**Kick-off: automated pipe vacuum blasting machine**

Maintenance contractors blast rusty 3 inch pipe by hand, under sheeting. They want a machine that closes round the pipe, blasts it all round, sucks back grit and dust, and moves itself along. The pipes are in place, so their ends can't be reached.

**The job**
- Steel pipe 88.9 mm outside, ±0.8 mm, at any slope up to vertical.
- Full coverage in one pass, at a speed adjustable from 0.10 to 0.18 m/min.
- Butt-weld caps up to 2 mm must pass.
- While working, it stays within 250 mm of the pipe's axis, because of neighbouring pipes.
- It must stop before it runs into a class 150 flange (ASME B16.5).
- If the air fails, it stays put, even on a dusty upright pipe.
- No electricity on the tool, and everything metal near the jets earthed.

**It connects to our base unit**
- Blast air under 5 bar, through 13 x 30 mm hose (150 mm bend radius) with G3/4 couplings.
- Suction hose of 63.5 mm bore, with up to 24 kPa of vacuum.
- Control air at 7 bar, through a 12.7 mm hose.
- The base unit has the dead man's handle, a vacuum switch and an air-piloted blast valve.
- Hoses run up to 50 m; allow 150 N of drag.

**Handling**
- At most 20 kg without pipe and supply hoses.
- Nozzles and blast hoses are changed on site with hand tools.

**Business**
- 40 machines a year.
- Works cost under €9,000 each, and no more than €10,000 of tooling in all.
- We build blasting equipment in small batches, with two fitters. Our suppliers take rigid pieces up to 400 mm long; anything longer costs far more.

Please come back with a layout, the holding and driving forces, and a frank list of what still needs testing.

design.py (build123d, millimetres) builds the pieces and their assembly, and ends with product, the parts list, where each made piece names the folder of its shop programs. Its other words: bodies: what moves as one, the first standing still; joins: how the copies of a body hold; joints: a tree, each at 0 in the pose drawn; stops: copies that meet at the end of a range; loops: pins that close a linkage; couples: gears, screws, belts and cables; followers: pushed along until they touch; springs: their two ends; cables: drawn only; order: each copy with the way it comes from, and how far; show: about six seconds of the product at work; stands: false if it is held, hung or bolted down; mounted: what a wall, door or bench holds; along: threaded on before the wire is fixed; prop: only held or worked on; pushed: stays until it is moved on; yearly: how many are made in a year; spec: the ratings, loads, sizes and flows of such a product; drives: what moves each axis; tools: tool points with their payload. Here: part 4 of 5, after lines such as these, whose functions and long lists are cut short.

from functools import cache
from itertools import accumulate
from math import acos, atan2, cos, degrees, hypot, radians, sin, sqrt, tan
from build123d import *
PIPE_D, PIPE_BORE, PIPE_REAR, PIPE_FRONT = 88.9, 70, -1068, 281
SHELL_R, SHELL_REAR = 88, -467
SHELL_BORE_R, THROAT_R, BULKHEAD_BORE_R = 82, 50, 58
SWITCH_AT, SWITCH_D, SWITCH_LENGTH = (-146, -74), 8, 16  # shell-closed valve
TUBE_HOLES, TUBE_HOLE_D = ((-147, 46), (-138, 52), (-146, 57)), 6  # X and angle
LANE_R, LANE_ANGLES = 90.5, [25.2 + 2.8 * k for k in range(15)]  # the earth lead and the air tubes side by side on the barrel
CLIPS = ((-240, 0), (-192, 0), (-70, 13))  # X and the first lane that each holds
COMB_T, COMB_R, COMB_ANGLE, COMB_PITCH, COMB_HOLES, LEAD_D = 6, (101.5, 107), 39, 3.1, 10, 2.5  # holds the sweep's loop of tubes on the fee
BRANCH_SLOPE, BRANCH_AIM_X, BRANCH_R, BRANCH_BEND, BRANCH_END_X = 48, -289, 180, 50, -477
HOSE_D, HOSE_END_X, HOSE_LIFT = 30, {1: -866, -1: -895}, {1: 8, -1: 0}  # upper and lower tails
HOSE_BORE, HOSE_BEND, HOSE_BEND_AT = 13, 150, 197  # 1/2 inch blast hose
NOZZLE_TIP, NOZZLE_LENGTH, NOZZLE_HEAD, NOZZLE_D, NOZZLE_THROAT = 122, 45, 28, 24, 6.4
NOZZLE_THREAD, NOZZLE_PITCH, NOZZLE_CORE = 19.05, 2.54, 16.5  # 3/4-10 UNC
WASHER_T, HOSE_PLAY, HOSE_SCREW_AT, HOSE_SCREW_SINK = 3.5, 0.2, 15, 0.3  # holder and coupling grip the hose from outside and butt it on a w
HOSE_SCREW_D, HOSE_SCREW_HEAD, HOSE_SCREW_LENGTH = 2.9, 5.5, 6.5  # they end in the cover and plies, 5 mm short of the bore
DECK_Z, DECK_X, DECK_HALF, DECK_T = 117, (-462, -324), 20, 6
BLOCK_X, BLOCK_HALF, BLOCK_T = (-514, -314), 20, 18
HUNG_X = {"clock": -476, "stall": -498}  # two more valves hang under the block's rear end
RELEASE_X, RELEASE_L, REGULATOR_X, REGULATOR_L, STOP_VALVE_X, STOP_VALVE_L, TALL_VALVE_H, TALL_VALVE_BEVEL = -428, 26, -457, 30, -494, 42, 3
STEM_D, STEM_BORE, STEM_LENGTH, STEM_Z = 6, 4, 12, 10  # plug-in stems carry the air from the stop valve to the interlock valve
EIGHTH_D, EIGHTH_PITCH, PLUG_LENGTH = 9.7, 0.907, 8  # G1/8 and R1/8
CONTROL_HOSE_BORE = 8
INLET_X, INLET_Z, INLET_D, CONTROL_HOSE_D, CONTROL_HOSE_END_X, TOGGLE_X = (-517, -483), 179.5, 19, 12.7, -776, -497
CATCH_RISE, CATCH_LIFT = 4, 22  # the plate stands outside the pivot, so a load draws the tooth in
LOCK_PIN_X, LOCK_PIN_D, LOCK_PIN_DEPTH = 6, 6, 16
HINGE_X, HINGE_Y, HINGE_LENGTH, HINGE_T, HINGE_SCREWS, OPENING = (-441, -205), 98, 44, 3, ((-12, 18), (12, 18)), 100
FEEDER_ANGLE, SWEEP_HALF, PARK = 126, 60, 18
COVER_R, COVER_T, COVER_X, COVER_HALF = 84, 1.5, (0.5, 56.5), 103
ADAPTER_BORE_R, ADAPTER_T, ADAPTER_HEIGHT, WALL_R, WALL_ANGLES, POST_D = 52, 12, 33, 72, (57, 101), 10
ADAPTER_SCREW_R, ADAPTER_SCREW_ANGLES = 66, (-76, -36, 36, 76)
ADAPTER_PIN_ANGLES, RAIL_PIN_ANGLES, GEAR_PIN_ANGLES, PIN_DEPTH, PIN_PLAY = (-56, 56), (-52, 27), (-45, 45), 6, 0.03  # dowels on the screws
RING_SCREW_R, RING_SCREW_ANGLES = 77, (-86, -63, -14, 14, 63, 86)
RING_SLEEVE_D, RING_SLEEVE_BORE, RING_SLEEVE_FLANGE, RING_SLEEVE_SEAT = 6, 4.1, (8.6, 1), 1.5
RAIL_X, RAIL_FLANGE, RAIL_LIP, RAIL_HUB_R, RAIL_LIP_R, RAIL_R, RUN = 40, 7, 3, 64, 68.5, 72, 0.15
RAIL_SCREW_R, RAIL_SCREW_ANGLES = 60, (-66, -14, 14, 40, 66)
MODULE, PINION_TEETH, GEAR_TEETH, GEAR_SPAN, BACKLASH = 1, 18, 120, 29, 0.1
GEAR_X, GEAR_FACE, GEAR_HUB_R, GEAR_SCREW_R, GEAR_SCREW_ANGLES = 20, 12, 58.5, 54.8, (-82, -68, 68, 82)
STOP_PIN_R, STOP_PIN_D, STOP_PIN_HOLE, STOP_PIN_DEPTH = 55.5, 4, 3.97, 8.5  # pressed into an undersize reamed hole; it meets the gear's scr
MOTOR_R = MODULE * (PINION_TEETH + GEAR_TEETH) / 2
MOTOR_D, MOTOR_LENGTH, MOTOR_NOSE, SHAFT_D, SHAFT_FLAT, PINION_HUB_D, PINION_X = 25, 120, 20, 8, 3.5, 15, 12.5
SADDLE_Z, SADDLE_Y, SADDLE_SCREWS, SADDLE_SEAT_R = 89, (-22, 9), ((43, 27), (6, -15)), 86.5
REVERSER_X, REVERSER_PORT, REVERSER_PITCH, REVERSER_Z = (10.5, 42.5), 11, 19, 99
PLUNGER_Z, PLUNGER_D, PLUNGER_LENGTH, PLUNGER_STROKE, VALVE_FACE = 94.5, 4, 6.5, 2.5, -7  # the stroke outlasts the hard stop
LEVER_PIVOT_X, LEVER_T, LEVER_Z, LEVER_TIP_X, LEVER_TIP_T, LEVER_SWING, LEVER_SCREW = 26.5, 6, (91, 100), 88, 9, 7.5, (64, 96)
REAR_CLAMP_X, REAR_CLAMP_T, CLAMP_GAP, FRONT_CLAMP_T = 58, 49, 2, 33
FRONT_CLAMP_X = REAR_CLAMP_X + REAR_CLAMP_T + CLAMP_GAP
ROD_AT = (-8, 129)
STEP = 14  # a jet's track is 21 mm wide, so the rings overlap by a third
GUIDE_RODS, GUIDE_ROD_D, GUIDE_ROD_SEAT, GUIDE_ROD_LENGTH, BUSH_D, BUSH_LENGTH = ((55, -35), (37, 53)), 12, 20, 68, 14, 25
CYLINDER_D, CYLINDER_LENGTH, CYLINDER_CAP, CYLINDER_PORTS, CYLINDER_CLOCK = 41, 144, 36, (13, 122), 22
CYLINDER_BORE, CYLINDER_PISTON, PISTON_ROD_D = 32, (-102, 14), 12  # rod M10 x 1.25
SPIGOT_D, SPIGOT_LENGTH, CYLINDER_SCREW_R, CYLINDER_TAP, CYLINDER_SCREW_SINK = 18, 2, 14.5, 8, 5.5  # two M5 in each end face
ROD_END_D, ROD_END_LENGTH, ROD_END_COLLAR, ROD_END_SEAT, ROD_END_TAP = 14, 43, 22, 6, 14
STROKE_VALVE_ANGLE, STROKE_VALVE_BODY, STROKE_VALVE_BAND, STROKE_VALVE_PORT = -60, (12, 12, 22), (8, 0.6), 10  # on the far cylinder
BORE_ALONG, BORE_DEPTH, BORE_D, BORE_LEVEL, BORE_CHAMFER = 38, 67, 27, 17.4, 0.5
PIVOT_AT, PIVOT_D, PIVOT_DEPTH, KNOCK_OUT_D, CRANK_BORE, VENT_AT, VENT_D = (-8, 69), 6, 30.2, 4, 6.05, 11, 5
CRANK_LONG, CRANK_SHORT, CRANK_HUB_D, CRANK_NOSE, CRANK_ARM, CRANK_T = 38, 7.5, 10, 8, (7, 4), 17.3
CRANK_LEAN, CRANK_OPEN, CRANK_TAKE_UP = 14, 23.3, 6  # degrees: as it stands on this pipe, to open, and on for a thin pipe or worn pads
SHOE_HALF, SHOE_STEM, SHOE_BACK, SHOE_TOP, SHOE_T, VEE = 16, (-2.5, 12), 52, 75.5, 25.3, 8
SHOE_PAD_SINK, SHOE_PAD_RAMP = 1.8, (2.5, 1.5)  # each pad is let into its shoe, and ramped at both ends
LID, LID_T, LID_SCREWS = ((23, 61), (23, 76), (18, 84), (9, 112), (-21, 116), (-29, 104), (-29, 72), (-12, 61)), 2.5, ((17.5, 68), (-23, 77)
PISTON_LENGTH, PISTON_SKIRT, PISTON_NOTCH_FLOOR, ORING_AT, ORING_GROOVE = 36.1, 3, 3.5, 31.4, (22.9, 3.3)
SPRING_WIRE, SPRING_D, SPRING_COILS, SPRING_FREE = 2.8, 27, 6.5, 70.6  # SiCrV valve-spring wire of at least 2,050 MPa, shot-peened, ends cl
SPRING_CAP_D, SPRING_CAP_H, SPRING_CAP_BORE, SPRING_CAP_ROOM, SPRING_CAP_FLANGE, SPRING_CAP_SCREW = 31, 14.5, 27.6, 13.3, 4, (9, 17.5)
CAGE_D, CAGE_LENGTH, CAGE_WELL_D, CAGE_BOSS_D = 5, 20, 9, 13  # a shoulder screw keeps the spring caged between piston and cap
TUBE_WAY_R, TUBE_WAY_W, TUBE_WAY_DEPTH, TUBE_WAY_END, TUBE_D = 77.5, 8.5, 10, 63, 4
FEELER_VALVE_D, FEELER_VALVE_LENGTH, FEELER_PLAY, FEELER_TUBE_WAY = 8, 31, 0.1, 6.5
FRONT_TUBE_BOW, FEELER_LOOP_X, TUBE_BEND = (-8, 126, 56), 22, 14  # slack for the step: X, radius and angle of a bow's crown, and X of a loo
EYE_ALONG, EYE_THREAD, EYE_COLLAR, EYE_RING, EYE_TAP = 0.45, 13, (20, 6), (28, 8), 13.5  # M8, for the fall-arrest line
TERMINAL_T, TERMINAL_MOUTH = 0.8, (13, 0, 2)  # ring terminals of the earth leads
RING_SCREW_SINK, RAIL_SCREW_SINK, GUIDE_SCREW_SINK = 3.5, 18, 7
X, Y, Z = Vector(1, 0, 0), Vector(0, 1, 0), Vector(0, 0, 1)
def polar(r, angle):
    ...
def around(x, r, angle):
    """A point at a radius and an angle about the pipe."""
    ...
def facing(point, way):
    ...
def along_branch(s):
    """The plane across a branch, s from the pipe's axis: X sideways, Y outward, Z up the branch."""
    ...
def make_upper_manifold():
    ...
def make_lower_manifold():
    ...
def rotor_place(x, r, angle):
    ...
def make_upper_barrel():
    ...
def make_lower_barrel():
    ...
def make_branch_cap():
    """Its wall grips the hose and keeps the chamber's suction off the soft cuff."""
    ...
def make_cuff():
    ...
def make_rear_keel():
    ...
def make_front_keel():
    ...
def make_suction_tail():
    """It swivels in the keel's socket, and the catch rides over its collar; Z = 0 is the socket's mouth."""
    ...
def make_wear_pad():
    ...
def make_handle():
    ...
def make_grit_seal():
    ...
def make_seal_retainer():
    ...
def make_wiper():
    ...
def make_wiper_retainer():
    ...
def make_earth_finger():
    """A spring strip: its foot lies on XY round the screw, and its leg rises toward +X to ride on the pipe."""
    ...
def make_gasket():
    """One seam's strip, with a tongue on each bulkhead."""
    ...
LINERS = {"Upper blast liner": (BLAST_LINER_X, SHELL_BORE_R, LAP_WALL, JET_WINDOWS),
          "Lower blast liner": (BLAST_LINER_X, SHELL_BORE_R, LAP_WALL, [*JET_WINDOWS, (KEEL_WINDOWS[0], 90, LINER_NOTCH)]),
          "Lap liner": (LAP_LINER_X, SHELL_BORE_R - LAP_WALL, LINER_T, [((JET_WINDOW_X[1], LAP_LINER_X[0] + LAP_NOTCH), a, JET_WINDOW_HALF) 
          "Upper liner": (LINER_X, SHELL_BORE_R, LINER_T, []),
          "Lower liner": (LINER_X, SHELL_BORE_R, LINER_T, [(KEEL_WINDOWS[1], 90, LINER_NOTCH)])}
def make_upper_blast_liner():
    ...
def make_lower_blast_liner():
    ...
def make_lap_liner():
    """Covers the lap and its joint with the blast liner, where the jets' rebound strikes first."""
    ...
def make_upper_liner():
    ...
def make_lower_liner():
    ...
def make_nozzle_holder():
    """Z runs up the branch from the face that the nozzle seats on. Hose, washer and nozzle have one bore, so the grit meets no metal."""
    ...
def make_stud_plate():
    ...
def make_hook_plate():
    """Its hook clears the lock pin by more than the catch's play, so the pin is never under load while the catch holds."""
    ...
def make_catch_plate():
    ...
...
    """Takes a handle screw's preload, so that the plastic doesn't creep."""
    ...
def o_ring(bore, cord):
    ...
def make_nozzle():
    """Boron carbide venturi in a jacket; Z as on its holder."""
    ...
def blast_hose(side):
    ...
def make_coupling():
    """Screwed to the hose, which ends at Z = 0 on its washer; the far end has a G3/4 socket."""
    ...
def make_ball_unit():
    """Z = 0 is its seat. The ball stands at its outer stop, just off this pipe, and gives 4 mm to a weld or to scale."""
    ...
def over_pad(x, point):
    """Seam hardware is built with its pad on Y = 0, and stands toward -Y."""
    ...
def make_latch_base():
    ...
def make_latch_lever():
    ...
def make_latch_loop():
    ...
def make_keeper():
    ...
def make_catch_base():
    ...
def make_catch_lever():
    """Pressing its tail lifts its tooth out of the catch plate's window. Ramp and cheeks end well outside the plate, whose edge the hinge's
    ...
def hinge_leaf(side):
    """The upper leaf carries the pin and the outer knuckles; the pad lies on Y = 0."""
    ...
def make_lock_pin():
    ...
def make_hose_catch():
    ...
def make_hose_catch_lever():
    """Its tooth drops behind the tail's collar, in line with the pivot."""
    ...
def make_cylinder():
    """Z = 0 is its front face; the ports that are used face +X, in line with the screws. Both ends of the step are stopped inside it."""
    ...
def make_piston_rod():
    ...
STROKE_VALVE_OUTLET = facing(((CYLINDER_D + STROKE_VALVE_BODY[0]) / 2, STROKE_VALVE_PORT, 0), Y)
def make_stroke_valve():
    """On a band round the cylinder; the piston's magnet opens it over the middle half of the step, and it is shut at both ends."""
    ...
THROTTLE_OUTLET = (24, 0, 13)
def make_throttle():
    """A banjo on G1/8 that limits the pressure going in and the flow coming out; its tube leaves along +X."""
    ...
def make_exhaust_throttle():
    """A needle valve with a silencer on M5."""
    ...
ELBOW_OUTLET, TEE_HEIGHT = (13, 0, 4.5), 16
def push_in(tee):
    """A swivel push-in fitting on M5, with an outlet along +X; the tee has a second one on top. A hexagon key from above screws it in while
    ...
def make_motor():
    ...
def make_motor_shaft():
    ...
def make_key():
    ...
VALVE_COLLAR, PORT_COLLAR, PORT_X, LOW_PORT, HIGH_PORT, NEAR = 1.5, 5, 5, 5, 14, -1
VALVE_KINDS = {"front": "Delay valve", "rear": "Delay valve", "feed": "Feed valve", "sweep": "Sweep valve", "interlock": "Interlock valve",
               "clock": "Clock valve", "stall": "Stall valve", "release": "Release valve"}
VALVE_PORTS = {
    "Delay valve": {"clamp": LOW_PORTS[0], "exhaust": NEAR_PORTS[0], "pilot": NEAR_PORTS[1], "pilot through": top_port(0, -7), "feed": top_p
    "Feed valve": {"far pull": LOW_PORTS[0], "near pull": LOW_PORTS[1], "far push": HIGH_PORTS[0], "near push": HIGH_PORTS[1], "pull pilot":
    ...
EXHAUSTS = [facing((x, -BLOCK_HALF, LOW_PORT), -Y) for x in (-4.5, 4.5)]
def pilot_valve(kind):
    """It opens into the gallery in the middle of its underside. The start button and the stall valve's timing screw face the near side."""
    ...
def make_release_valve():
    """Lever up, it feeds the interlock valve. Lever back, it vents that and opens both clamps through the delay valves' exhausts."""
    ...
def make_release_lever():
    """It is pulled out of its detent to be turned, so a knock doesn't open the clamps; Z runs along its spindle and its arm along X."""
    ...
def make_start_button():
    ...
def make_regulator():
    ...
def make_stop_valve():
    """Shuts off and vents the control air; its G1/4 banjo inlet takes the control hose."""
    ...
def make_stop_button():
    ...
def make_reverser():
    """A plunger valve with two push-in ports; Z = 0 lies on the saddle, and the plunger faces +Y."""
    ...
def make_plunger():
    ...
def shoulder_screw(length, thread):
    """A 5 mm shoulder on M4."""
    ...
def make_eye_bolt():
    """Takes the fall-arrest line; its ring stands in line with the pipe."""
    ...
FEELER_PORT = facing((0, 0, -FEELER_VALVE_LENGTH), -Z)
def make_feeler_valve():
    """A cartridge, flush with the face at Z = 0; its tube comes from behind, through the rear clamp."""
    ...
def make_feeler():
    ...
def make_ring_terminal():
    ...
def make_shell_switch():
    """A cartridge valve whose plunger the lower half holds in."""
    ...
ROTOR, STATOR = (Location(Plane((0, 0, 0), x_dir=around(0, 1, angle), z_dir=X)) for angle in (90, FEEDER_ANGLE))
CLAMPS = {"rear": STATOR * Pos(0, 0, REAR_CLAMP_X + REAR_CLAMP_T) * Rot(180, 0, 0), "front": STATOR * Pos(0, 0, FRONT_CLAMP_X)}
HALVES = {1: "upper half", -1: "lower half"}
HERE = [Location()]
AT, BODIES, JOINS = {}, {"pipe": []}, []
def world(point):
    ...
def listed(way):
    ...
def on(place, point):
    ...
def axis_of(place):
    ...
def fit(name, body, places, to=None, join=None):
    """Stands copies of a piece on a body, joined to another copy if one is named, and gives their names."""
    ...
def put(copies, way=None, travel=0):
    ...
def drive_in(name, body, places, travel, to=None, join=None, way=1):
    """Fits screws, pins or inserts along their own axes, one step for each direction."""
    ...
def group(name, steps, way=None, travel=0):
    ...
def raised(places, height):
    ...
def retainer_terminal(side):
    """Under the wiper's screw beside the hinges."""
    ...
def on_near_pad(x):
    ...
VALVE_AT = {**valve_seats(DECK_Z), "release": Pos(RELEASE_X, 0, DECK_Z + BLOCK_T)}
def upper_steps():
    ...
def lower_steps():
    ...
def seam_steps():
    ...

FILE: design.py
def sweep_steps():
    rotor, stator, motor = HALVES[1], "rear clamp", ROTOR * Pos(MOTOR_R, 0, 0)
    shaft = motor * Rot(0, 0, 180 + 180 / PINION_TEETH)
    base = put(fit("Adapter", rotor, [ROTOR])) + drive_in("Stop pin", rotor, [ROTOR * Pos(STOP_PIN_R, 0, ADAPTER_T - STOP_PIN_DEPTH)], 20, "Adapter-1", "press")
    base += drive_in("Dowel 5x12", rotor, [ROTOR * p for p in circle_places(ADAPTER_SCREW_R, ADAPTER_PIN_ANGLES, PIN_DEPTH, -1)], 10, "Adapter-1", "press")
    base += put(fit("Air motor", rotor, [motor]) + fit("Motor shaft", "pinion", [shaft]), -X, 40) + put(fit("Key", "pinion", [shaft]), on(shaft, X) - shaft.position, 4)
    base += put(fit("Pinion", "pinion", [shaft]), X, 25) + drive_in("Set screw M4x4", "pinion", [shaft * PINION_SCREW], 20)
    steps = group("rotor base", base, X, MOTOR_LENGTH + 20) + drive_in("Cap screw M5x20", rotor, [rotor_place(ADAPTER_T, ADAPTER_SCREW_R, a) for a in ADAPTER_SCREW_ANGLES], 30)
    steps += put(fit("Rear slide ring", rotor, [ROTOR]), X, 20)
    rail = put(fit("Rail", stator, [STATOR]))
    rail += drive_in("Dowel 3x12", stator, [STATOR * p for p in circle_places(GEAR_SCREW_R, GEAR_PIN_ANGLES, RAIL_X + PIN_DEPTH, -1)], 10, "Rail-1", "press")
    rail += drive_in("Dowel 4x12", stator, [STATOR * p for p in circle_places(RAIL_SCREW_R, RAIL_PIN_ANGLES, REAR_CLAMP_X - PIN_DEPTH)], 10, "Rail-1", "press")
    rail += put(fit("Gear sector", stator, [STATOR]), -X, 20) + drive_in("Cap screw M4x30", stator, [STATOR * p for p in circle_places(GEAR_SCREW_R, GEAR_SCREW_ANGLES, GEAR_X, -1)], 35)
    sleeves = [ROTOR * p for p in circle_places(RING_SCREW_R, RING_SCREW_ANGLES, RING_SLEEVE_X)]
    steps += group("rail", rail, X, 45) + put(fit("Front slide ring", rotor, [ROTOR]), X, 20) + drive_in("Ring sleeve", rotor, sleeves, 30)
    steps += drive_in("Button screw M4x30", rotor, raised(sleeves, RING_SLEEVE_LENGTH + RING_SLEEVE_FLANGE[1]), 40)
    steps += put(fit("Ring cover", rotor, [ROTOR]), X, 65) + drive_in("Button screw M4x8", rotor, [ROTOR * rim_place(*s, COVER_R) for s in COVER_SCREWS], 12)
    steps += put(fit("Saddle", rotor, HERE), Z, 20) + drive_in("Button screw M4x12", rotor, saddle_screw_places(), 15)
    pivot = [Pos(LEVER_PIVOT_X, 0, LEVER_Z[0])]
    steps += drive_in("Insert M4", rotor, pivot, 10, "Saddle-1", "press") + drive_in("Insert M3", rotor, reverser_screw_places(SADDLE_Z), 10, "Saddle-1", "press")
    for k, x in enumerate(REVERSER_X, 1):
        steps += put(fit("Reversing valve", rotor, [Pos(x, 0, SADDLE_Z)]) + fit("Plunger", f"plunger {k}", [facing((x, -LEVER_T / 2, PLUNGER_Z), Y)]), Z, 25)
    steps += drive_in("Cap screw M3x6", rotor, reverser_screw_places(SADDLE_Z + 2), 20)
    lever = put(fit("Trip lever", "trip lever", HERE)) + drive_in("Tapping screw 2.9x6.5", "trip lever", [LEVER_SCREW_PLACE], 10)
    return steps + group("trip lever", lever, Z, 20) + drive_in("Shoulder screw", rotor, pivot, 20)


def in_lobe(side, thickness):
    """Where a flat piece of the mechanism lies under a lobe's lid; in the second lobe it is turned over."""
    return Pos(0, 0, LID_T + 0.1) if side > 0 else Pos(0, 0, LID_T + 0.1 + thickness) * Rot(180, 0, 0)


JAWS = [(which, side) for which in CLAMPS for side in (1, -1)]


FAR_LOBE = {"rear": 1, "front": -1}


def cap_terminal(which):
    """Under the outer screw of the far lobe's spring cap."""
    side = FAR_LOBE[which]
    return CLAMPS[which] * bore_place(0, side) * SPRING_CAP_HOLES[side < 0] * Pos(0, 0, SPRING_CAP_FLANGE) * Rot(0, 0, 90 * side)


def jaw_steps(which, side):
    clamp, body, k = CLAMPS[which], f"{which} clamp", JAWS.index((which, side)) + 1
    lidward, mouth = -axis_of(clamp), clamp * bore_place(0, side)
    piston, shoe = mouth * Pos(0, 0, -PISTON_BACK) * Rot(180, 0, 0), clamp * in_lobe(side, SHOE_T)
    cartridge = put(fit("Piston", f"piston {k}", [piston])) + put(fit("O-ring", f"piston {k}", raised([piston], ORING_AT + ORING_GROOVE[1] / 2)), axis_of(piston), 10)
    cartridge += drive_in("Clamp spring", f"piston {k}", raised([mouth], -SPRING_SEAT), 20) + drive_in("Spring cap", body, [mouth], SPRING_FREE - SPRING_FITTED + 20)
    cartridge += drive_in("Caging screw", f"piston {k}", raised([mouth], -CAGE_SEAT), 40)
    seats = [mouth * hole * Pos(0, 0, SPRING_CAP_FLANGE) for hole in SPRING_CAP_HOLES]
    steps = group(f"cartridge {k}", cartridge, axis_of(mouth), BORE_DEPTH)
    if FAR_LOBE[which] == side:
        steps += drive_in("Ring terminal", body, [cap_terminal(which)], 10)
        seats = [seat * Pos(0, 0, TERMINAL_T * ((seat.position - cap_terminal(which).position).length < 1)) for seat in seats]
    steps += drive_in("Cap screw M4x12", body, seats, 15)
    shod = put(fit("Shoe", f"shoe {k}", [shoe]))
    for way in (1, -1):
        shod += drive_in("Shoe pad", f"shoe {k}", [shoe * vee_face(way).offset(-SHOE_PAD_SINK).location], 5, f"Shoe-{k}", "glue")
    steps += group(f"shoe {k}", shod, lidward, 35)
    steps += put(fit("Crank", f"crank {k}", [clamp * Pos(PIVOT_AT[0], side * PIVOT_AT[1]) * in_lobe(side, CRANK_T)]), lidward, 25)
    steps += put(fit("Dowel 6x30", body, [clamp * Pos(PIVOT_AT[0], side * PIVOT_AT[1], PIVOT_DEPTH - 30)], f"{which.title()} clamp-1", "press"), lidward, 35)
    steps += put(fit("Left lid" if side > 0 else "Right lid", body, [clamp * Pos(0, 0, LID_T) * Rot(180, 0, 0)]), lidward, 10)
    return steps + drive_in("Countersunk screw M3x8", body, [clamp * facing((u, side * v, 0), -Z) for u, v in LID_SCREWS], 12)


def throttle_places(side):
    """The front one's outlet points rearward, and the rear one's forward."""
    return [cylinder_place(side) * Location(Plane((CYLINDER_D / 2 - 1.5, 0, -z), x_dir=Z * way, z_dir=X)) for z, way in zip(CYLINDER_PORTS, (-1, 1))]


STROKE_VALVE = cylinder_place(-1) * Pos(0, 0, CYLINDER_PISTON[0] + (CYLINDER_PISTON[1] + STEP) / 2) * Rot(0, 0, STROKE_VALVE_ANGLE)


def port_place(which, side):
    """A piston's fitting on the floor of its clamp's groove; side 1 is the near lobe."""
    (u, v), face, aim = {"rear": (REAR_PORT, REAR_CLAMP_X, (REAR_PORT[0], 0)), "front": (FRONT_PORT, FRONT_CLAMP_X, polar(TUBE_WAY_R, TUBE_WAY_END))}[which]
    return STATOR * Location(Plane((u, side * v, face + TUBE_WAY_DEPTH), x_dir=(aim[0] - u, side * (aim[1] - v), 0), z_dir=-Z))


def feeder_steps():
    rear, front, fixed, moving = CLAMPS["rear"], CLAMPS["front"], "rear clamp", "front clamp"
    steps = put(fit("Rear clamp", fixed, [rear])) + jaw_steps("rear", 1) + jaw_steps("rear", -1)
    steps += drive_in("Bush", fixed, [rear * Pos(u, -v) for u, v in GUIDE_RODS], 30, "Rear clamp-1", "press", -1)
    steps += drive_in("Tee", fixed, [port_place("rear", -1)], 15) + drive_in("Elbow", fixed, [port_place("rear", 1)], 15)
    steps += drive_in("Button screw M4x6", fixed, [rear * p for p in (*REAR_EDGE_SCREWS, PARK_SCREW)], 10)
    steps += drive_in("Eye bolt", fixed, [rear * EYE_PLACE], 20)
    for side in (1, -1):
        steps += put(fit("Cylinder", fixed, [cylinder_place(side)]) + fit("Piston rod", moving, [cylinder_place(side)]), -X, 70)
        steps += put(fit("Stroke valve", fixed, [STROKE_VALVE], "Cylinder-2", "clamp"), -X, 80) if side < 0 else []
        steps += drive_in("Throttle", fixed, throttle_places(side), 10)
    steps += drive_in("Cap screw M5x50", fixed, [rear * p for p in both_lobes(CYLINDER_SCREWS, CYLINDER_SCREW_SINK, -1)], 55)
    steps = group(fixed, steps, X, 160) + put(fit("Tube comb", fixed, HERE), -X, 10)
    steps += drive_in("Button screw M5x12", fixed, [cylinder_place(-1) * p for p in cylinder_screw_places(-CYLINDER_LENGTH - COMB_T)], 15)
    steps += drive_in("Cap screw M4x40", fixed, [rear * p for p in circle_places(RAIL_SCREW_R, [-a for a in RAIL_SCREW_ANGLES], RAIL_SCREW_SINK, -1)], 60)
    steps += drive_in("Rod end", moving, [front * p for p in both_lobes([ROD_AT], 0)], 20)
    head = put(fit("Front clamp", moving, [front])) + jaw_steps("front", 1) + jaw_steps("front", -1)
    head += drive_in("Guide rod", moving, [front * Pos(*p, GUIDE_ROD_SEAT - GUIDE_ROD_LENGTH) for p in GUIDE_RODS], 25, way=-1)
    head += drive_in("Cap screw M4x16", moving, [front * Pos(*p, FRONT_CLAMP_T - GUIDE_SCREW_SINK) for p in GUIDE_RODS], 25)
    head += drive_in("Tee", moving, [port_place("front", -1)], 15) + drive_in("Elbow", moving, [port_place("front", 1)], 15)
    head += drive_in("Button screw M4x6", moving, [front * p for p in FRONT_EDGE_SCREWS], 10)
    feelers = [front * feeler_place(side) for side in (1, -1)]
    head += put(fit("Feeler valve", moving, feelers) + fit("Feeler", moving, feelers), X, FEELER_VALVE_LENGTH + 5)
    head += drive_in("Set screw M4x8", moving, [front * p for p in FEELER_SCREWS.values()], 15)
    return steps + group(moving, head, X, 100) + drive_in("Rod nut", moving, [front * p for p in both_lobes([ROD_AT], FRONT_CLAMP_T)], 20)


ORDER = upper_steps() + group("lower half", lower_steps(), -Z, 60) + seam_steps() + sweep_steps() + feeder_steps()
ORDER += drive_in("Lock pin", "lock pin", [ROTOR * rim_place(LOCK_PIN_X, 90, COVER_R)], 25) + put(fit("Pipe", "pipe", [ROTOR]), X, PIPE_FRONT - PIPE_REAR)

if __name__ == "__main__":
    assembly = Compound(children=[
        AT["Pipe"][0] * tube(PIPE_BORE, PIPE_D, PIPE_REAR, PIPE_FRONT),  # Pipe-1
        *[place * make_upper_manifold() for place in AT["Upper manifold"]],  # Upper manifold
        *[place * make_lower_manifold() for place in AT["Lower manifold"]],  # Lower manifold
        *[place * make_upper_barrel() for place in AT["Upper barrel"]],  # Upper barrel
        *[place * make_lower_barrel() for place in AT["Lower barrel"]],  # Lower barrel
        *[place * make_branch_cap() for place in AT["Branch cap"]],  # Branch cap
        *[place * make_rear_keel() for place in AT["Rear keel"]],  # Rear keel
        *[place * make_front_keel() for place in AT["Front keel"]],  # Front keel
        *[place * make_suction_tail() for place in AT["Suction tail"]],  # Suction tail
        *[place * make_handle() for place in AT["Handle"]],  # Handle
        *[place * make_cuff() for place in AT["Cuff"]],  # Cuff
        *[place * make_grit_seal() for place in AT["Grit seal"]],  # Grit seal
        *[place * make_wiper() for place in AT["Wiper"]],  # Wiper
        *[place * make_seal_retainer() for place in AT["Seal retainer"]],  # Seal retainer
        *[place * make_wiper_retainer() for place in AT["Wiper retainer"]],  # Wiper retainer

        *[place * make_earth_finger() for place in AT["Earth finger"]],  # Earth finger
        *[place * make_gasket() for place in AT["Gasket"]],  # Gasket
        *[place * make_upper_blast_liner() for place in AT["Upper blast liner"]],  # Upper blast liner
        *[place * make_lower_blast_liner() for place in AT["Lower blast liner"]],  # Lower blast liner
        *[place * make_upper_liner() for place in AT["Upper liner"]],  # Upper liner
        *[place * make_lower_liner() for place in AT["Lower liner"]],  # Lower liner
        *[place * make_lap_liner() for place in AT["Lap liner"]],  # Lap liner
        *[place * make_wear_pad() for place in AT["Wear pad"]],  # Wear pad
        *[place * make_nozzle_holder() for place in AT["Nozzle holder"]],  # Nozzle holder
        *[place * make_stud_plate() for place in AT["Stud plate"]],  # Stud plate
        *[place * make_hook_plate() for place in AT["Hook plate"]],  # Hook plate
        *[place * make_catch_plate() for place in AT["Catch plate"]],  # Catch plate
        *[place * make_valve_block() for place in AT["Valve block"]],  # Valve block
        *[place * make_adapter() for place in AT["Adapter"]],  # Adapter
        *[place * make_rear_slide_ring() for place in AT["Rear slide ring"]],  # Rear slide ring
        *[place * make_front_slide_ring() for place in AT["Front slide ring"]],  # Front slide ring
        *[place * make_ring_sleeve() for place in AT["Ring sleeve"]],  # Ring sleeve
        *[place * make_rail() for place in AT["Rail"]],  # Rail
        *[place * make_gear_sector() for place in AT["Gear sector"]],  # Gear sector
        *[place * make_pinion() for place in AT["Pinion"]],  # Pinion
        *[place * make_ring_cover() for place in AT["Ring cover"]],  # Ring cover
        *[place * make_saddle() for place in AT["Saddle"]],  # Saddle
        *[place * make_trip_lever() for place in AT["Trip lever"]],  # Trip lever
        *[place * make_rear_clamp() for place in AT["Rear clamp"]],  # Rear clamp
        *[place * make_front_clamp() for place in AT["Front clamp"]],  # Front clamp
        *[place * make_crank() for place in AT["Crank"]],  # Crank
        *[place * make_shoe() for place in AT["Shoe"]],  # Shoe
        *[place * make_shoe_pad() for place in AT["Shoe pad"]],  # Shoe pad
        *[place * make_piston() for place in AT["Piston"]],  # Piston
        *[place * make_clamp_spring() for place in AT["Clamp spring"]],  # Clamp spring
        *[place * make_spring_cap() for place in AT["Spring cap"]],  # Spring cap
        *[place * make_left_lid() for place in AT["Left lid"]],  # Left lid
        *[place * make_right_lid() for place in AT["Right lid"]],  # Right lid
        *[place * make_guide_rod() for place in AT["Guide rod"]],  # Guide rod
        *[place * make_rod_end() for place in AT["Rod end"]],  # Rod end
        *[place * make_tube_comb() for place in AT["Tube comb"]],  # Tube comb
        *[place * make_nozzle() for place in AT["Nozzle"]],  # Nozzle
        *[place * tube(HOSE_BORE, HOSE_D, 0, WASHER_T) for place in AT["Nozzle washer"]],  # Nozzle washer
        *[place * blast_hose(1) for place in AT["Upper blast hose"]],  # Upper blast hose
        *[place * blast_hose(-1) for place in AT["Lower blast hose"]],  # Lower blast hose
        *[place * make_coupling() for place in AT["Coupling"]],  # Coupling
        *[place * make_ball_unit() for place in AT["Ball unit"]],  # Ball unit
        *[place * make_shell_switch() for place in AT["Shell switch"]],  # Shell switch
        *[place * make_latch_base() for place in AT["Latch base"]],  # Latch base
        *[place * make_latch_lever() for place in AT["Latch lever"]],  # Latch lever
        *[place * make_latch_loop() for place in AT["Latch loop"]],  # Latch loop
        *[place * make_keeper() for place in AT["Keeper"]],  # Keeper
        *[place * make_catch_base() for place in AT["Catch base"]],  # Catch base
        *[place * make_catch_lever() for place in AT["Catch lever"]],  # Catch lever
        *[place * hinge_leaf(1) for place in AT["Upper hinge leaf"]],  # Upper hinge leaf
        *[place * hinge_leaf(-1) for place in AT["Lower hinge leaf"]],  # Lower hinge leaf
        *[place * make_lock_pin() for place in AT["Lock pin"]],  # Lock pin
        *[place * make_hose_catch() for place in AT["Hose catch"]],  # Hose catch
        *[place * make_hose_catch_lever() for place in AT["Hose catch lever"]],  # Hose catch lever
        *[place * pilot_valve("Delay valve") for place in AT["Delay valve"]],  # Delay valve
        *[place * pilot_valve("Feed valve") for place in AT["Feed valve"]],  # Feed valve
        *[place * pilot_valve("Sweep valve") for place in AT["Sweep valve"]],  # Sweep valve
        *[place * pilot_valve("Interlock valve") for place in AT["Interlock valve"]],  # Interlock valve
        *[place * pilot_valve("Clock valve") for place in AT["Clock valve"]],  # Clock valve
        *[place * pilot_valve("Stall valve") for place in AT["Stall valve"]],  # Stall valve
        *[place * make_release_valve() for place in AT["Release valve"]],  # Release valve
        *[place * make_release_lever() for place in AT["Release lever"]],  # Release lever
        *[place * tube(STEM_BORE, STEM_D, 0, STEM_LENGTH) for place in AT["Stem"]],  # Stem
        *[place * make_start_button() for place in AT["Start button"]],  # Start button
        *[place * make_exhaust_throttle() for place in AT["Exhaust throttle"]],  # Exhaust throttle
        *[place * o_ring(5, 1.5) for place in AT["Port seal"]],  # Port seal
        *[place * make_regulator() for place in AT["Regulator"]],  # Regulator
        *[place * make_stop_valve() for place in AT["Stop valve"]],  # Stop valve
        *[place * make_stop_button() for place in AT["Stop button"]],  # Stop button
        *[place * tube(CONTROL_HOSE_BORE, CONTROL_HOSE_D, -16, INLET_X[0] - CONTROL_HOSE_END_X) for place in AT["Control hose"]],  # Control hose
        *[place * make_motor() for place in AT["Air motor"]],  # Air motor
        *[place * make_motor_shaft() for place in AT["Motor shaft"]],  # Motor shaft
        *[place * make_key() for place in AT["Key"]],  # Key
        *[place * make_reverser() for place in AT["Reversing valve"]],  # Reversing valve
        *[place * make_plunger() for place in AT["Plunger"]],  # Plunger
        *[place * shoulder_screw(9.2, 5.5) for place in AT["Shoulder screw"]],  # Shoulder screw
        *[place * shoulder_screw(CAGE_LENGTH, 6) for place in AT["Caging screw"]],  # Caging screw
        *[place * make_eye_bolt() for place in AT["Eye bolt"]],  # Eye bolt
        *[place * make_cylinder() for place in AT["Cylinder"]],  # Cylinder
        *[place * make_piston_rod() for place in AT["Piston rod"]],  # Piston rod
        *[place * make_throttle() for place in AT["Throttle"]],  # Throttle
        *[place * make_stroke_valve() for place in AT["Stroke valve"]],  # Stroke valve
        *[place * push_in(False) for place in AT["Elbow"]],  # Elbow
        *[place * push_in(True) for place in AT["Tee"]],  # Tee
        *[place * dowel(STOP_PIN_D, 16) for place in AT["Stop pin"]],  # Stop pin
        *[place * make_feeler_valve() for place in AT["Feeler valve"]],  # Feeler valve
        *[place * make_feeler() for place in AT["Feeler"]],  # Feeler
        *[place * make_ring_terminal() for place in AT["Ring terminal"]],  # Ring terminal
        *[place * tube(GUIDE_ROD_D + 0.04, BUSH_D, 0, BUSH_LENGTH) for place in AT["Bush"]],  # Bush
        *[place * o_ring(22, 2.5) for place in AT["O-ring"]],  # O-ring
        *[place * nut(ROD_END_D, 21, 7) for place in AT["Rod nut"]],  # Rod nut
        *[place * set_screw(EIGHTH_D, PLUG_LENGTH) for place in AT["Gallery plug"]],  # Gallery plug
        *[place * set_screw(4, 4) for place in AT["Set screw M4x4"]],  # Set screw M4x4
        *[place * set_screw(4, 8) for place in AT["Set screw M4x8"]],  # Set screw M4x8
        *[place * make_sleeve() for place in AT["Sleeve"]],  # Sleeve
        *[place * tube(3, 4, -4, 0) for place in AT["Insert M3"]],  # Insert M3
        *[place * tube(4, 5, -6, 0) for place in AT["Insert M4"]],  # Insert M4
        *[place * tube(5, 6, -8, 0) for place in AT["Insert M5"]],  # Insert M5
        *[place * tube(6, 7, -10, 0) for place in AT["Insert M6"]],  # Insert M6
        *[place * dowel(3, 12) for place in AT["Dowel 3x12"]],  # Dowel 3x12
        *[place * dowel(4, 12) for place in AT["Dowel 4x12"]],  # Dowel 4x12
        *[place * dowel(5, 12) for place in AT["Dowel 5x12"]],  # Dowel 5x12
        *[place * dowel(6, 30) for place in AT["Dowel 6x30"]],  # Dowel 6x30
        *[place * dowel(8, 16) for place in AT["Dowel 8x16"]],  # Dowel 8x16
        *[place * cap_screw(3, 6) for place in AT["Cap screw M3x6"]],  # Cap screw M3x6
        *[place * cap_screw(3, 20) for place in AT["Cap screw M3x20"]],  # Cap screw M3x20
        *[place * cap_screw(4, 12) for place in AT["Cap screw M4x12"]],  # Cap screw M4x12
        *[place * cap_screw(4, 16) for place in AT["Cap screw M4x16"]],  # Cap screw M4x16
        *[place * cap_screw(4, 20) for place in AT["Cap screw M4x20"]],  # Cap screw M4x20
        *[place * cap_screw(4, 30) for place in AT["Cap screw M4x30"]],  # Cap screw M4x30
        *[place * cap_screw(4, 40) for place in AT["Cap screw M4x40"]],  # Cap screw M4x40
        *[place * cap_screw(5, 20) for place in AT["Cap screw M5x20"]],  # Cap screw M5x20
        *[place * cap_screw(5, 50) for place in AT["Cap screw M5x50"]],  # Cap screw M5x50
        *[place * cap_screw(6, 16) for place in AT["Cap screw M6x16"]],  # Cap screw M6x16
        *[place * button_screw(4, 6) for place in AT["Button screw M4x6"]],  # Button screw M4x6
        *[place * button_screw(4, 8) for place in AT["Button screw M4x8"]],  # Button screw M4x8
        *[place * button_screw(4, 12) for place in AT["Button screw M4x12"]],  # Button screw M4x12
        *[place * button_screw(4, 30) for place in AT["Button screw M4x30"]],  # Button screw M4x30
        *[place * button_screw(5, 12) for place in AT["Button screw M5x12"]],  # Button screw M5x12
        *[place * flat_screw(3, 8) for place in AT["Countersunk screw M3x8"]],  # Countersunk screw M3x8
        *[place * flat_screw(4, 10) for place in AT["Countersunk screw M4x10"]],  # Countersunk screw M4x10
        *[place * make_hose_screw() for place in AT["Hose screw"]],  # Hose screw
        *[place * tapping_screw(2.9, 6.5) for place in AT["Tapping screw 2.9x6.5"]],  # Tapping screw 2.9x6.5
        *[place * tapping_screw(2.9, 9.5) for place in AT["Tapping screw 2.9x9.5"]],  # Tapping screw 2.9x9.5
        *[place * tapping_screw(3.5, 13) for place in AT["Tapping screw 3.5x13"]],  # Tapping screw 3.5x13
        *[place * tapping_screw(3.5, 16) for place in AT["Tapping screw 3.5x16"]],  # Tapping screw 3.5x16
        *[place * tapping_screw(4.2, 16) for place in AT["Tapping screw 4.2x16"]],  # Tapping screw 4.2x16
    ])

YELLOW, BLACK, GREY_PAINT, RUBBER, ACETAL = "#c2c21c paint", "#2b2b2d paint", "#a8a8aa paint", "black rubber", "#8c8c8e plastic"
GREY, DARK, STEEL, BRONZE, VALVE = "#b4b4b6 anodised aluminium", "#6e6e70 anodised aluminium", "stainless steel", "bronze", "#707072 plastic"
ALLOY, STAINLESS, TURNING_STEEL = "aluminium 6061-T6", "stainless steel 304", "stainless steel 303"
STANDARDS = {"Cap screw": "ISO4762", "Button screw": "ISO7380", "Countersunk screw": "ISO10642", "Set screw": "ISO4026", "Tapping screw": "TAPPING", "Dowel": "ISO2338"}


def made(material, finish, *names, **more):
    return {name: {"folder": name.lower().replace(" ", "_"), "material": material, "finish": finish, **more} for name in names}


def bought(title, material, finish, grams, **more):
    return {"bought": title, "material": material, "finish": finish, "grams": grams, **more}


def thread(male, d, pitch, start, end):
    return {"male": male, "d": d, "pitch": pitch, "from": listed(start), "to": listed(end)}


def hinge(name, parent, at, axis, reach=None, body=None, **more):
    return {"name": name, "type": "hinge", "on": parent, "moves": body or name, "at": world(at), "axis": listed(axis), **({"range": reach} if reach else {}), **more}


def slide(name, parent, at, axis, reach, body=None, **more):
    return {**hinge(name, parent, at, axis, reach, body, **more), "type": "slide"}


def in_jaw(k, point):
    """A point of the first lobe's mechanism, moved to jaw k."""
    which, side = JAWS[k - 1]
    return on(CLAMPS[which], (point[0], side * point[1], LID_T + CRANK_T / 2))


def jaw_way(k, way):
    return in_jaw(k, flat(way)) - in_jaw(k, (0, 0))


def seam_point(x, point):
    return on(on_near_pad(x), over_pad(0, point))


def tube_through(*legs):
    """Each leg is a body, with its points and their directions."""
    return {"d": TUBE_D, "finish": "#77777a plastic", "through": [[body, world(p), listed(Vector(way).normalized())] for body, run in legs for p, way in run]}


def valve_port(valve, port):
    return (VALVE_AT[valve] * VALVE_PORTS[VALVE_KINDS[valve]][port]).position


def bent(*corners):
    """Points and directions along straight runs from corner to corner."""
    corners = [Vector(corner) for corner in corners]
    ways = [(b - a).normalized() for a, b in zip(corners, corners[1:])]
    run = [(corners[0], ways[0])]
    for corner, before, after in zip(corners[1:], ways, ways[1:]):
        half = radians(before.get_angle(after)) / 2
        middle = corner + (after - before).normalized() * TUBE_BEND * (1 / cos(half) - 1)
        run += [(corner - before * TUBE_BEND * tan(half), before), (middle, before + after), (corner + after * TUBE_BEND * tan(half), after)]
    return run + [(corners[-1], ways[-1])]


def beside_block(side, column):
    """Y of the tubes that run side by side along the valves."""
    return side * (BLOCK_HALF + PORT_COLLAR + TUBE_BEND + 0.5 + 4.4 * column)


def in_clips(lane):
    return [(around(x + edge, LANE_R, LANE_ANGLES[lane]), X) for x, first in CLIPS if lane >= first for edge in (-5, 5)]


def air_tube(lane, valve, port, *legs):
    """From a valve's port, forward under the handle and along its lane through the clips; those of the hung valves run beneath the others."""
    start = valve_port(valve, port)
    if valve in HUNG_X:
        y, z = beside_block(1, HUNG_LANES.index(lane)), DECK_Z - 3
        points = bent(start, (start.X, y, start.Z), (-462, y, start.Z), (-435, y, z), (-335, y, z), around(-285, LANE_R + 6, LANE_ANGLES[lane]))
    else:
        y, z = beside_block(1, (lane - 1) % 4), DECK_Z + 9 + 4.4 * ((lane - 1) // 4)
        ahead = [] if valve in CLAMPS else [(Vector(-312, y, z + 6), X - Z * 0.3)]
        points = [(start, Y), (Vector(start.X + 17, y, start.Z - 3), X - Z * 0.3), *ahead, (Vector(-276, y + 6, z - 14), X + Y * 0.5 - Z * 1.3)]
    return tube_through((HALVES[1], points + in_clips(lane)), *legs)


def base_line(port, k):
    """From the interlock valve's top back to the base unit, beside the control hose."""
    start, y, z = valve_port("interlock", port), BLOCK_HALF + 6 + 4.4 * k, DECK_Z + BLOCK_T + TALL_VALVE_H - 1
    beside = Vector(0, *polar((CONTROL_HOSE_D + TUBE_D) / 2, -30 * k)) + Z * INLET_Z
    corners = [start, start + Z * (TUBE_BEND + 3), (RELEASE_X + 4 + 4 * k, y, z), (BLOCK_X[0], y, z), *[beside + X * x for x in (INLET_X[0] - 50, CONTROL_HOSE_END_X)]]
    return tube_through((HALVES[1], bent(*corners)))


def jumper(*ends):
    """An arch between the top ports of two valves."""
    a, b = (valve_port(*end) for end in ends)
    return tube_through((HALVES[1], [(a, Z), ((a + b) / 2 + Z * min((b - a).length / 2, 24), b - a), (b, -Z)]))


def side_link(start, end, column, *between):
    """From valve to valve along the block's side, by way of some X and Z."""
    a, b = valve_port(*start), valve_port(*end)
    y = beside_block(1 if a.Y > 0 else NEAR, column)
    return tube_through((HALVES[1], bent(a, *[(x, y, z) for x, z in ((a.X, a.Z), *between, (b.X, b.Z))], b)))


def turning(angle):
    return around(0, 1, angle + 90)


def into(place, height, run=0):
    """The last of a tube, straight down into a fitting."""
    return [(on(place, (0, 0, h)), -axis_of(place)) for h in ([height + run] if run else []) + [height]]


def in_feeder(side, *points):
    """Points and directions in U, V and X, mirrored for the far lobe."""
    return [(on(STATOR, (p[0], side * p[1], p[2])), on(STATOR, (way[0], side * way[1], way[2]))) for p, way in points]


def backward(run):
    return [(p, -way) for p, way in run[::-1]]


def sweep_loop(lane):
    """The slack for the whole sweep bows out on the far side between the last clip and the comb, above the hinge seam and outside the keel's path."""
    bow = [(around(-141, 153 + 4.4 * (lane % 2), 17 + 1.8 * (lane // 2)), X)]
    return (HALVES[1], bow), ("rear clamp", [(comb_hole(lane, x), X) for x in (COMB_X - COMB_T - 2, COMB_X + 36)])


def in_groove(x, column=0, reach=56):
    return [(around(x, TUBE_WAY_R + column, FEEDER_ANGLE + a), turning(FEEDER_ANGLE + a)) for a in (-reach, -reach / 2, 0, reach / 2, reach)]


def across(slot):
    """Through the rear clamp's groove to the near lobe; slot is the tube's place in it."""
    x, column, apart = REAR_CLAMP_X + (7.8, 3.6, 3.6)[slot], (-2.1, -2.1, 2.1)[slot], 4.4 * (slot - 1)
    bay = [((22, 75.4 + 0.9 * column, x), (-1, 0.7, 0)), ((8 + apart, 87 + column, x - 2), (-1, 1, -0.5)), ((2 + apart, 96, REAR_CLAMP_X - 10), (-0.1, 0.6, -1))]
    return [*backward(in_feeder(-1, *bay)), *in_groove(x, column), *in_feeder(1, *bay)]


def link(which):
    """From the far piston's tee to the near piston's elbow, sunk in the clamp's groove."""
    far, near = (into(port_place(which, side) * facing(ELBOW_OUTLET, X), 0) for side in (-1, 1))
    bend = ((33, 69.5, REAR_CLAMP_X + 7), (-1, 0.45, -0.1))
    groove = [*backward(in_feeder(-1, bend)), *in_groove(REAR_CLAMP_X + 7.8, 2.1, 48), *in_feeder(1, bend)] if which == "rear" else in_groove(FRONT_CLAMP_X + TUBE_WAY_DEPTH - ELBOW_OUTLET[2], 0, 48)
    return tube_through((f"{which} clamp", [*backward(far), *groove, *near]))


def feeder_tubes():
    """To both clamps, in each lobe to the cylinder's two ports and the feeler, and to the stroke valve.

    The three that end on the front clamp slide in the rear clamp's holes, and draw the step from a bow or a loop behind it."""
    front_tee, rear_tee = port_place("front", -1), port_place("rear", -1)
    ahead, astern = ({side: into(throttle_places(side)[k] * facing(THROTTLE_OUTLET, X), 0) for side in (1, -1)} for k in (0, 1))
    feelers = {side: into(CLAMPS["front"] * feeler_place(side) * FEELER_PORT, 0) for side in (1, -1)}
    to_feeler = {side: in_feeder(side, ((*FEELER_SEAT, REAR_CLAMP_X - 2), (0, 0, 1))) for side in (1, -1)}
    far_bow = in_feeder(-1, ((2, 99, -10), (-0.3, 0, 1)), ((-28, 101, 6), (-1, 0.1, 0.15)), ((-51, 96, 26), (0.1, -0.4, 1)))
    near_loop = in_feeder(1, ((-21, 96, FEELER_LOOP_X), (-1, -0.3, 0)))
    front_bow = [(around(*FRONT_TUBE_BOW), X), *in_feeder(-1, *[((FRONT_PORT[0] + 2.3, FRONT_PORT[1], REAR_CLAMP_X + x), (0, 0, 1)) for x in (-8, 12)])]
    runs = (("feed", "far push", [(comb_hole(1, -33) + (0, 1, -5), X), (comb_hole(1, -21) + (0, 0, 7), Z), *astern[-1]], []),
            ("interlock", "far feeler", far_bow + to_feeler[-1], feelers[-1]),
            ("feed", "far pull", [(comb_hole(3, -16), X), *ahead[-1]], []),
            ("interlock", "near feeler", across(0) + near_loop + to_feeler[1], feelers[1]),
            ("feed", "near pull", across(1) + in_feeder(1, ((0, 105.5, 24), (0, 0.1, -1)), ((0, 105.5, 2), (0, 0, -1)), ((11, 111, -10), (1, 0.5, 0))) + ahead[1], []),
            ("feed", "near push", across(2) + in_feeder(1, ((10, 106, 22), (0.1, 0.15, -1)), ((17, 109, -12), (0.3, 0.3, -1))) + astern[1], []),
            ("rear", "clamp", into(rear_tee, TEE_HEIGHT, 16), []),
            ("front", "clamp", front_bow, into(front_tee, TEE_HEIGHT)),
            ("stall", "reset", into(STROKE_VALVE * STROKE_VALVE_OUTLET, 0), []))
    return [air_tube(lane, valve, port, *sweep_loop(lane), ("rear clamp", fixed), ("front clamp", moving)) for lane, (valve, port, fixed, moving) in enumerate(runs, 1)]


def earth_leads():
    """From the upper wiper retainer, which carries the earth finger, to the lower one, to the rear clamp and on to the front clamp."""
    upper, lower, rear, front = (into(place * facing(TERMINAL_MOUTH, X), 0) for place in (retainer_terminal(1), retainer_terminal(-1), cap_terminal("rear"), cap_terminal("front")))
    along_shell = [(around(x, r, angle), X) for x, r, angle in ((-464, 101, 17), (-430, 91, 23), (-395, 90.5, 10), (-300, 90.5, 10))]
    round_lobe = in_feeder(-1, ((-4, 101, 0), (-0.5, 0, 1)), ((-46, 128, 40), (-0.3, 1, 0.4)), ((-36, 158, 60), (0.4, 0.2, 1)))
    leads = (((HALVES[1], [*backward(upper), (Vector(SHELL_REAR - 24, HINGE_Y, 0), -Z)]), (HALVES[-1], lower)),
             ((HALVES[1], backward(upper) + [(around(-474, 89, 13), around(0, 1, 20))] + along_shell + in_clips(0)), *sweep_loop(0), ("rear clamp", round_lobe + rear)),
             (("rear clamp", backward(rear) + in_feeder(-1, ((-40, 167, 101), (0, 0, 1)))), ("front clamp", front)))
    return [{**tube_through(*legs), "d": LEAD_D} for legs in leads]


def through_wall(hole):
    x, angle = TUBE_HOLES[hole]
    return [(around(x - 16, 105, angle), X), *[(around(x, r, angle), -around(0, 1, angle)) for r in (SHELL_R + 1, SHELL_BORE_R - 1)]]


def chamber_tubes():
    """To the shell switch, the motor and the reversing valves."""
    over_pipe = [(around(SWITCH_AT[0] - 3, 56, a), turning(a)) for a in (80, 115)]
    tubes = [air_tube(10, "interlock", "shell", (HALVES[1], through_wall(0) + over_pipe + into(Pos(*SWITCH_AT), SWITCH_LENGTH)))]
    for k, y in enumerate((5, -5)):
        tubes.append(air_tube(11 + k, "sweep", f"motor {k + 1}", (HALVES[1], through_wall(1 + k) + [(Vector(-146 - 5 * k, y + 19, MOTOR_R - 8), Z * 0.3 - Y)] + into(facing((-MOTOR_LENGTH - 8, y, MOTOR_R), -X), 0))))
    for k, x in enumerate(REVERSER_X):
        port = facing((x - REVERSER_PITCH / 2, -21, REVERSER_Z), -Y)
        over = [(around(-32 - 5 * k, LANE_R + 2, 90), turning(90)), (Vector(-14 - 5 * k, -37 - 5 * k, 90), X + Z * 0.3)]
        tubes.append(air_tube(14 - k, "clock", f"reverser {k + 1}", (HALVES[1], over + into(port, 0))))
    return tubes


JET_MARK = along_branch(PIPE_D / 2 / sin(radians(BRANCH_SLOPE))).origin
HUNG_LANES = (14, 13, 9)  # from the block outward
JUMPERS = ((("front", "pilot through"), ("sweep", "pilot 1")), (("rear", "pilot through"), ("sweep", "pilot 2")),
           (("front", "feed"), ("feed", "push pilot")), (("rear", "feed"), ("feed", "pull pilot")))
# Those on the near side sag under the start button and the sweep's throttles
SIDE_LINKS = ((("clock", "rear"), ("rear", "pilot"), 1, (-450, 119), (-352, 119)), (("clock", "front"), ("front", "pilot"), 2, (-460, 119), (-332, 119)),
              (("release", "rear"), ("rear", "exhaust"), 0, (-404, 131), (-368, 131)), (("release", "front"), ("front", "exhaust"), 0, (-412, 125), (-350, 125)),
              (("stall", "trip"), ("interlock", "stall"), 0))
JAW_NUMBERS = range(1, len(JAWS) + 1)
SWEEP = [FEEDER_ANGLE - 90 - SWEEP_HALF, FEEDER_ANGLE - 90 + SWEEP_HALF]
RELEASE = PISTON_STROKE
LOCK_PIN_PULL = 40
UNLATCHED = {"sweep": PARK, "lock pin": LOCK_PIN_PULL, "catch lever": CATCH_LIFT, **{f"latch {part} {k}": angle for k in (1, 2) for part, angle in (("lever", 60), ("loop", 100))}}
CYLINDER = f"round air cylinder 32 x {STEP} with stop tube and magnetic piston, face mounted, double-acting, 10 bar"
MOTOR = "reversible geared air vane motor 25 mm, 6 bar, 2.5 Nm at 75 rpm, 3.7 Nm starting, 5 Nm stalled, 100 Nl/min"
LATCH, CATCH, HOSE_LATCH = "adjustable toggle latch with wire loop, stainless", "sprung safety catch, stainless", "sprung catch for a hose cuff, stainless"
HINGE, REVERSER, FEELER, STOP_VALVE = "torque hinge 44 mm, 3 Nm, stainless", "2/2 plunger bleed valve, 4 mm push-in, spring return", "2/2 whisker bleed valve, 8 mm cartridge, 4 mm push-in", "3/2 push-pull stop valve G1/4, detented"
INTERLOCK = "3/2 self-holding valve with a sprung start button, an enable port and a bleed pilot, sub-base, 8 bar"
SELECTOR = "5/2 selector valve with a pull-to-turn lever, detented, 6 mm plug-in, 8 bar"
HOSE = "antistatic blast hose 13 x 30, 12 bar, bend radius 150"

product = {
    "name": "Self-advancing vacuum blasting tool for 3 inch pipe",
    "yearly": 40,
    "pieces": {
        **made("PA12", YELLOW, "Upper manifold", "Lower manifold", "Upper barrel", "Lower barrel", "Branch cap", "Trip lever"),
        **made("PA12", BLACK, "Rear keel", "Front keel", "Suction tail", "Handle", "Tube comb"),
        **made("PA12", GREY_PAINT, "Saddle"),
        **made("rubber NR", RUBBER, "Cuff", "Grit seal", "Wiper", *LINERS, "Wear pad"),
        **made("foam", RUBBER, "Gasket"),  # closed-cell EPDM
        **made("rubber NBR", RUBBER, "Shoe pad"),
        **made(STAINLESS, STEEL, "Seal retainer", "Wiper retainer", "Stud plate", "Hook plate", "Catch plate", "Left lid", "Right lid"),
        **made("stainless spring steel 301", STEEL, "Earth finger", flexible=True),
        **made("spring steel", "zinc steel", "Clamp spring"),
        **made(TURNING_STEEL, STEEL, "Pinion", "Guide rod", "Rod end", "Ring sleeve"),
        **made(ALLOY, GREY, "Adapter", "Rear clamp", "Front clamp", "Spring cap", "Nozzle holder"),
        **made(ALLOY, DARK, "Valve block", "Rail", "Shoe", "Piston"),
        **made("aluminium 5052-H32", GREY, "Ring cover"),
        **made("acetal (POM)", ACETAL, "Rear slide ring", "Front slide ring"),
        **made("phosphor bronze", BRONZE, "Gear sector", "Crank"),
        "Pipe": {"bought": "3 inch steel pipe, 88.9 mm", "material": "steel", "finish": "#8f8b89 paint", "prop": True},
        "Nozzle": bought("venturi blast nozzle 6.4 x 45, boron carbide, 3/4-10 UNC", "boron carbide", "aluminium", 40, threads=[thread(True, NOZZLE_THREAD, NOZZLE_PITCH, (0, 0, 0), (0, 0, NOZZLE_LENGTH - NOZZLE_HEAD))]),
        "Nozzle washer": bought("nozzle washer 13 x 30 x 3.5", "rubber NR", RUBBER, 2),
        "Upper blast hose": bought(HOSE, "rubber NR", RUBBER, 310),
        "Lower blast hose": bought(HOSE, "rubber NR", RUBBER, 325),
        "Coupling": bought("screwed coupling for 30 mm blast hose, G3/4", "aluminium", GREY, 70),

        "Hose screw": bought("countersunk tapping screw ISO 7050 ST2.9 x 6.5 F", "stainless steel", STEEL, 0.35, threads=[thread(True, HOSE_SCREW_D, -1.1, (0, 0, -1.7), (0, 0, -HOSE_SCREW_LENGTH))]),
        "Ball unit": bought("flanged sprung ball transfer unit 12 mm, 200 N preload, 300 N at 4 mm travel, stainless", "stainless steel", STEEL, 55),
        "Shell switch": bought("2/2 cartridge bleed valve 8 mm, normally open", "brass", "nickel", 5),
        "Latch base": bought(LATCH, "stainless steel", STEEL, 22),
        "Latch lever": bought(LATCH, "stainless steel", STEEL, 16),
        "Latch loop": bought(LATCH, "stainless steel", STEEL, 9),
        "Keeper": bought("keeper for toggle latch, stainless", "stainless steel", STEEL, 8),
        "Catch base": bought(CATCH, "stainless steel", STEEL, 22),
        "Catch lever": bought(CATCH, "stainless steel", STEEL, 44),
        "Upper hinge leaf": bought(HINGE, "stainless steel", STEEL, 46),
        "Lower hinge leaf": bought(HINGE, "stainless steel", STEEL, 30),
        "Lock pin": bought("detent pin 6 x 16 with knob, stainless", "stainless steel", STEEL, 16),
        "Hose catch": bought(HOSE_LATCH, "stainless steel", STEEL, 9),
        "Hose catch lever": bought(HOSE_LATCH, "stainless steel", STEEL, 15),
        "Delay valve": bought("3/2 air-piloted valve, 0.3 s on-delay, ducted exhaust, no override, sub-base, 8 bar", "aluminium", VALVE, 35),
        "Feed valve": bought("5/2 valve with two air pilots, sub-base, 8 bar", "aluminium", VALVE, 35),
        "Sweep valve": bought("5/2 valve with two air pilots, M5 exhausts, sub-base, 8 bar", "aluminium", VALVE, 35, threads=[thread(False, 5, 0.8, p.position, on(p, (0, 0, -5))) for p in EXHAUSTS]),
        "Clock valve": bought("5/2 valve with two bleed pilots, free exhausts, sub-base, 8 bar", "aluminium", VALVE, 35),
        "Stall valve": bought("2/2 time-delay bleed valve, 1 to 10 s, with a bleed reset, sub-base, 8 bar", "aluminium", VALVE, 35),
        "Release valve": bought(SELECTOR, "aluminium", VALVE, 65),
        "Release lever": bought(SELECTOR, "PA6", "#c2c21c plastic", 0.6),
        "Stem": bought("plug-in double stem 6 x 12", "brass", "nickel", 1.6),
        "Exhaust throttle": bought("exhaust throttle with silencer and lock nut, M5", "brass", "nickel", 4, threads=[thread(True, 5, 0.8, (0, 0, 0), (0, 0, -4))]),
        "Interlock valve": bought(INTERLOCK, "aluminium", VALVE, 35),
        "Start button": bought(INTERLOCK, "PA6", "#c2c21c plastic", 0.3),
        "Regulator": bought("pressure regulator with locking knob, 6 mm plug-in, 1 to 8 bar", "aluminium", VALVE, 85),
        "Stop valve": bought(STOP_VALVE, "aluminium", "#8e8e90 paint", 120),
        "Stop button": bought(STOP_VALVE, "PA6", "#c2c21c plastic", 1),
        "Control hose": bought("polyurethane air tube 1/2 inch, 10 bar", "TPU", "#1c5fc4 plastic", 28),
        "Air motor": bought(MOTOR, "stainless steel", STEEL, 330, threads=[thread(True, MOTOR_NOSE, 1.5, (0, 0, 0), (0, 0, ADAPTER_T - 1))]),
        "Motor shaft": bought(MOTOR, "stainless steel", STEEL, 25),
        "Key": bought("parallel key DIN 6885 A 2 x 2 x 14", "stainless steel", STEEL, 0.4),
        "Reversing valve": bought(REVERSER, "brass", "nickel", 22),
        "Plunger": bought(REVERSER, "stainless steel", STEEL, 0.4),
        "Shoulder screw": bought("shoulder screw 5 x 9, M4", "stainless steel", STEEL, 3, threads=[thread(True, 4, 0.7, (0, 0, 0), (0, 0, -5.5))]),
        "Eye bolt": bought("lifting eye bolt M8, stainless", "stainless steel", STEEL, 60, threads=[thread(True, 8, 1.25, (0, 0, 0), (0, 0, -EYE_THREAD))]),
        "Caging screw": bought("shoulder screw 5 x 20, M4", "stainless steel", STEEL, 4.8, threads=[thread(True, 4, 0.7, (0, 0, 0), (0, 0, -6))]),
        "Cylinder": bought(CYLINDER, "aluminium", "#c4c4c6 paint", 330, threads=[
            *[thread(False, 5, 0.8, p.position, on(p, (0, 0, -CYLINDER_TAP))) for z in (0, -CYLINDER_LENGTH) for p in cylinder_screw_places(z)],
            *[thread(False, EIGHTH_D, EIGHTH_PITCH, (CYLINDER_D / 2 - 1.5, 0, -z), (CYLINDER_D / 2 - 7.5, 0, -z)) for z in CYLINDER_PORTS]]),
        "Piston rod": bought(CYLINDER, "stainless steel", STEEL, 160, threads=[thread(True, 10, 1.25, (0, 0, FRONT_CLAMP_X - REAR_CLAMP_X), (0, 0, FRONT_CLAMP_X - REAR_CLAMP_X + ROD_END_TAP - 2))]),
        "Throttle": bought("banjo pressure reducer with meter-out flow control G1/8, 1 to 8 bar, 4 mm push-in", "brass", "nickel", 26, threads=[thread(True, EIGHTH_D, EIGHTH_PITCH, (0, 0, 0), (0, 0, -5))]),
        "Stroke valve": bought("2/2 magnet-operated pneumatic cylinder switch with band clip, 4 mm push-in", "aluminium", VALVE, 14),
        **{name: bought(f"swivel push-in {name.lower()} M5 with hexagon socket, 4 mm", "brass", "nickel", 5, threads=[thread(True, 5, 0.8, (0, 0, 0), (0, 0, -4))]) for name in ("Elbow", "Tee")},
        "Stop pin": bought("hardened dowel pin ISO 8734 4 x 16", "stainless steel 420", STEEL, 1.6),
        "Feeler valve": bought(FEELER, "aluminium", GREY, 4),
        "Feeler": bought(FEELER, "PA6", "#c2c21c plastic", 0.5),
        "Ring terminal": bought("crimp ring terminal M4, tinned", "copper", "nickel", 0.8),
        "Bush": bought("dry polymer bush 12 x 14 x 25", "acetal", "#c9c39a plastic", 1.5),
        "Sleeve": bought("flanged compression limiter sleeve M6, 8 x 8", "stainless steel", STEEL, 1.8),
        "O-ring": {"bought": "ORING 22x2.5"},
        "Port seal": {"bought": "ORING 5x1.5"},
        "Rod nut": {"bought": "ISO4035 M14"},
        "Gallery plug": bought("hexagon socket pipe plug DIN 906 R1/8", "stainless steel", STEEL, 4, threads=[thread(True, EIGHTH_D, EIGHTH_PITCH, (0, 0, 0), (0, 0, -PLUG_LENGTH))]),
        **{f"Insert M{d}": {"bought": f"INSERT M{d}x{length}"} for d, length in ((3, 4), (4, 6), (5, 8), (6, 10))},
        **{name: {"bought": f"{STANDARDS[kind]} {size}", "finish": STEEL} for name in AT for kind, _, size in [name.rpartition(" ")] if kind in STANDARDS},
    },
    "bodies": BODIES,
    # Metal threads are set with threadlocker, and plugs and fittings with sealant; these joins are not listed
    "joins": JOINS,
    "joints": [
        slide("travel", "pipe", (REAR_CLAMP_X, 0, 0), X, [0, 4 * STEP], "rear clamp", comes_out=True, holds_by=["Shoe pad-1", "Pipe-1"], after={f"piston {k}": RELEASE for k in JAW_NUMBERS}),
        slide("feed", "rear clamp", on(STATOR, (*GUIDE_RODS[0], FRONT_CLAMP_X)), X, [0, STEP], "front clamp", after={"piston 3": RELEASE, "piston 4": RELEASE}),
        hinge("sweep", "rear clamp", (RAIL_X, 0, 0), X, SWEEP, HALVES[1]),
        hinge("pinion", HALVES[1], around(GEAR_X, MOTOR_R, 90), X),
        # The jaws' ranges start on this pipe; on a thinner one, or off it, the springs close them by TAKE_UP more
        # Open, the pads pass 94.1 mm, and their ramps ride over a 3 mm weld cap; they grip down to 87.4 mm, with 750 N a shoe on this pipe after friction
        *[slide(f"piston {k}", f"{JAWS[k - 1][0]} clamp", in_jaw(k, flat(PISTON_PIN)), jaw_way(k, -INWARD), [0, RELEASE]) for k in JAW_NUMBERS],
        *[hinge(f"crank {k}", f"{JAWS[k - 1][0]} clamp", in_jaw(k, PIVOT_AT), jaw_way(k, X).cross(jaw_way(k, Y)), [0, CRANK_OPEN + 0.2]) for k in JAW_NUMBERS],
        *[slide(f"shoe {k}", f"{JAWS[k - 1][0]} clamp", in_jaw(k, flat(SHOE_PIN)), jaw_way(k, Y), [0, SHOE_STROKE + 0.1]) for k in JAW_NUMBERS],
        hinge("trip lever", HALVES[1], (LEVER_PIVOT_X, 0, LEVER_Z[0]), Z, [-LEVER_SWING, LEVER_SWING]),
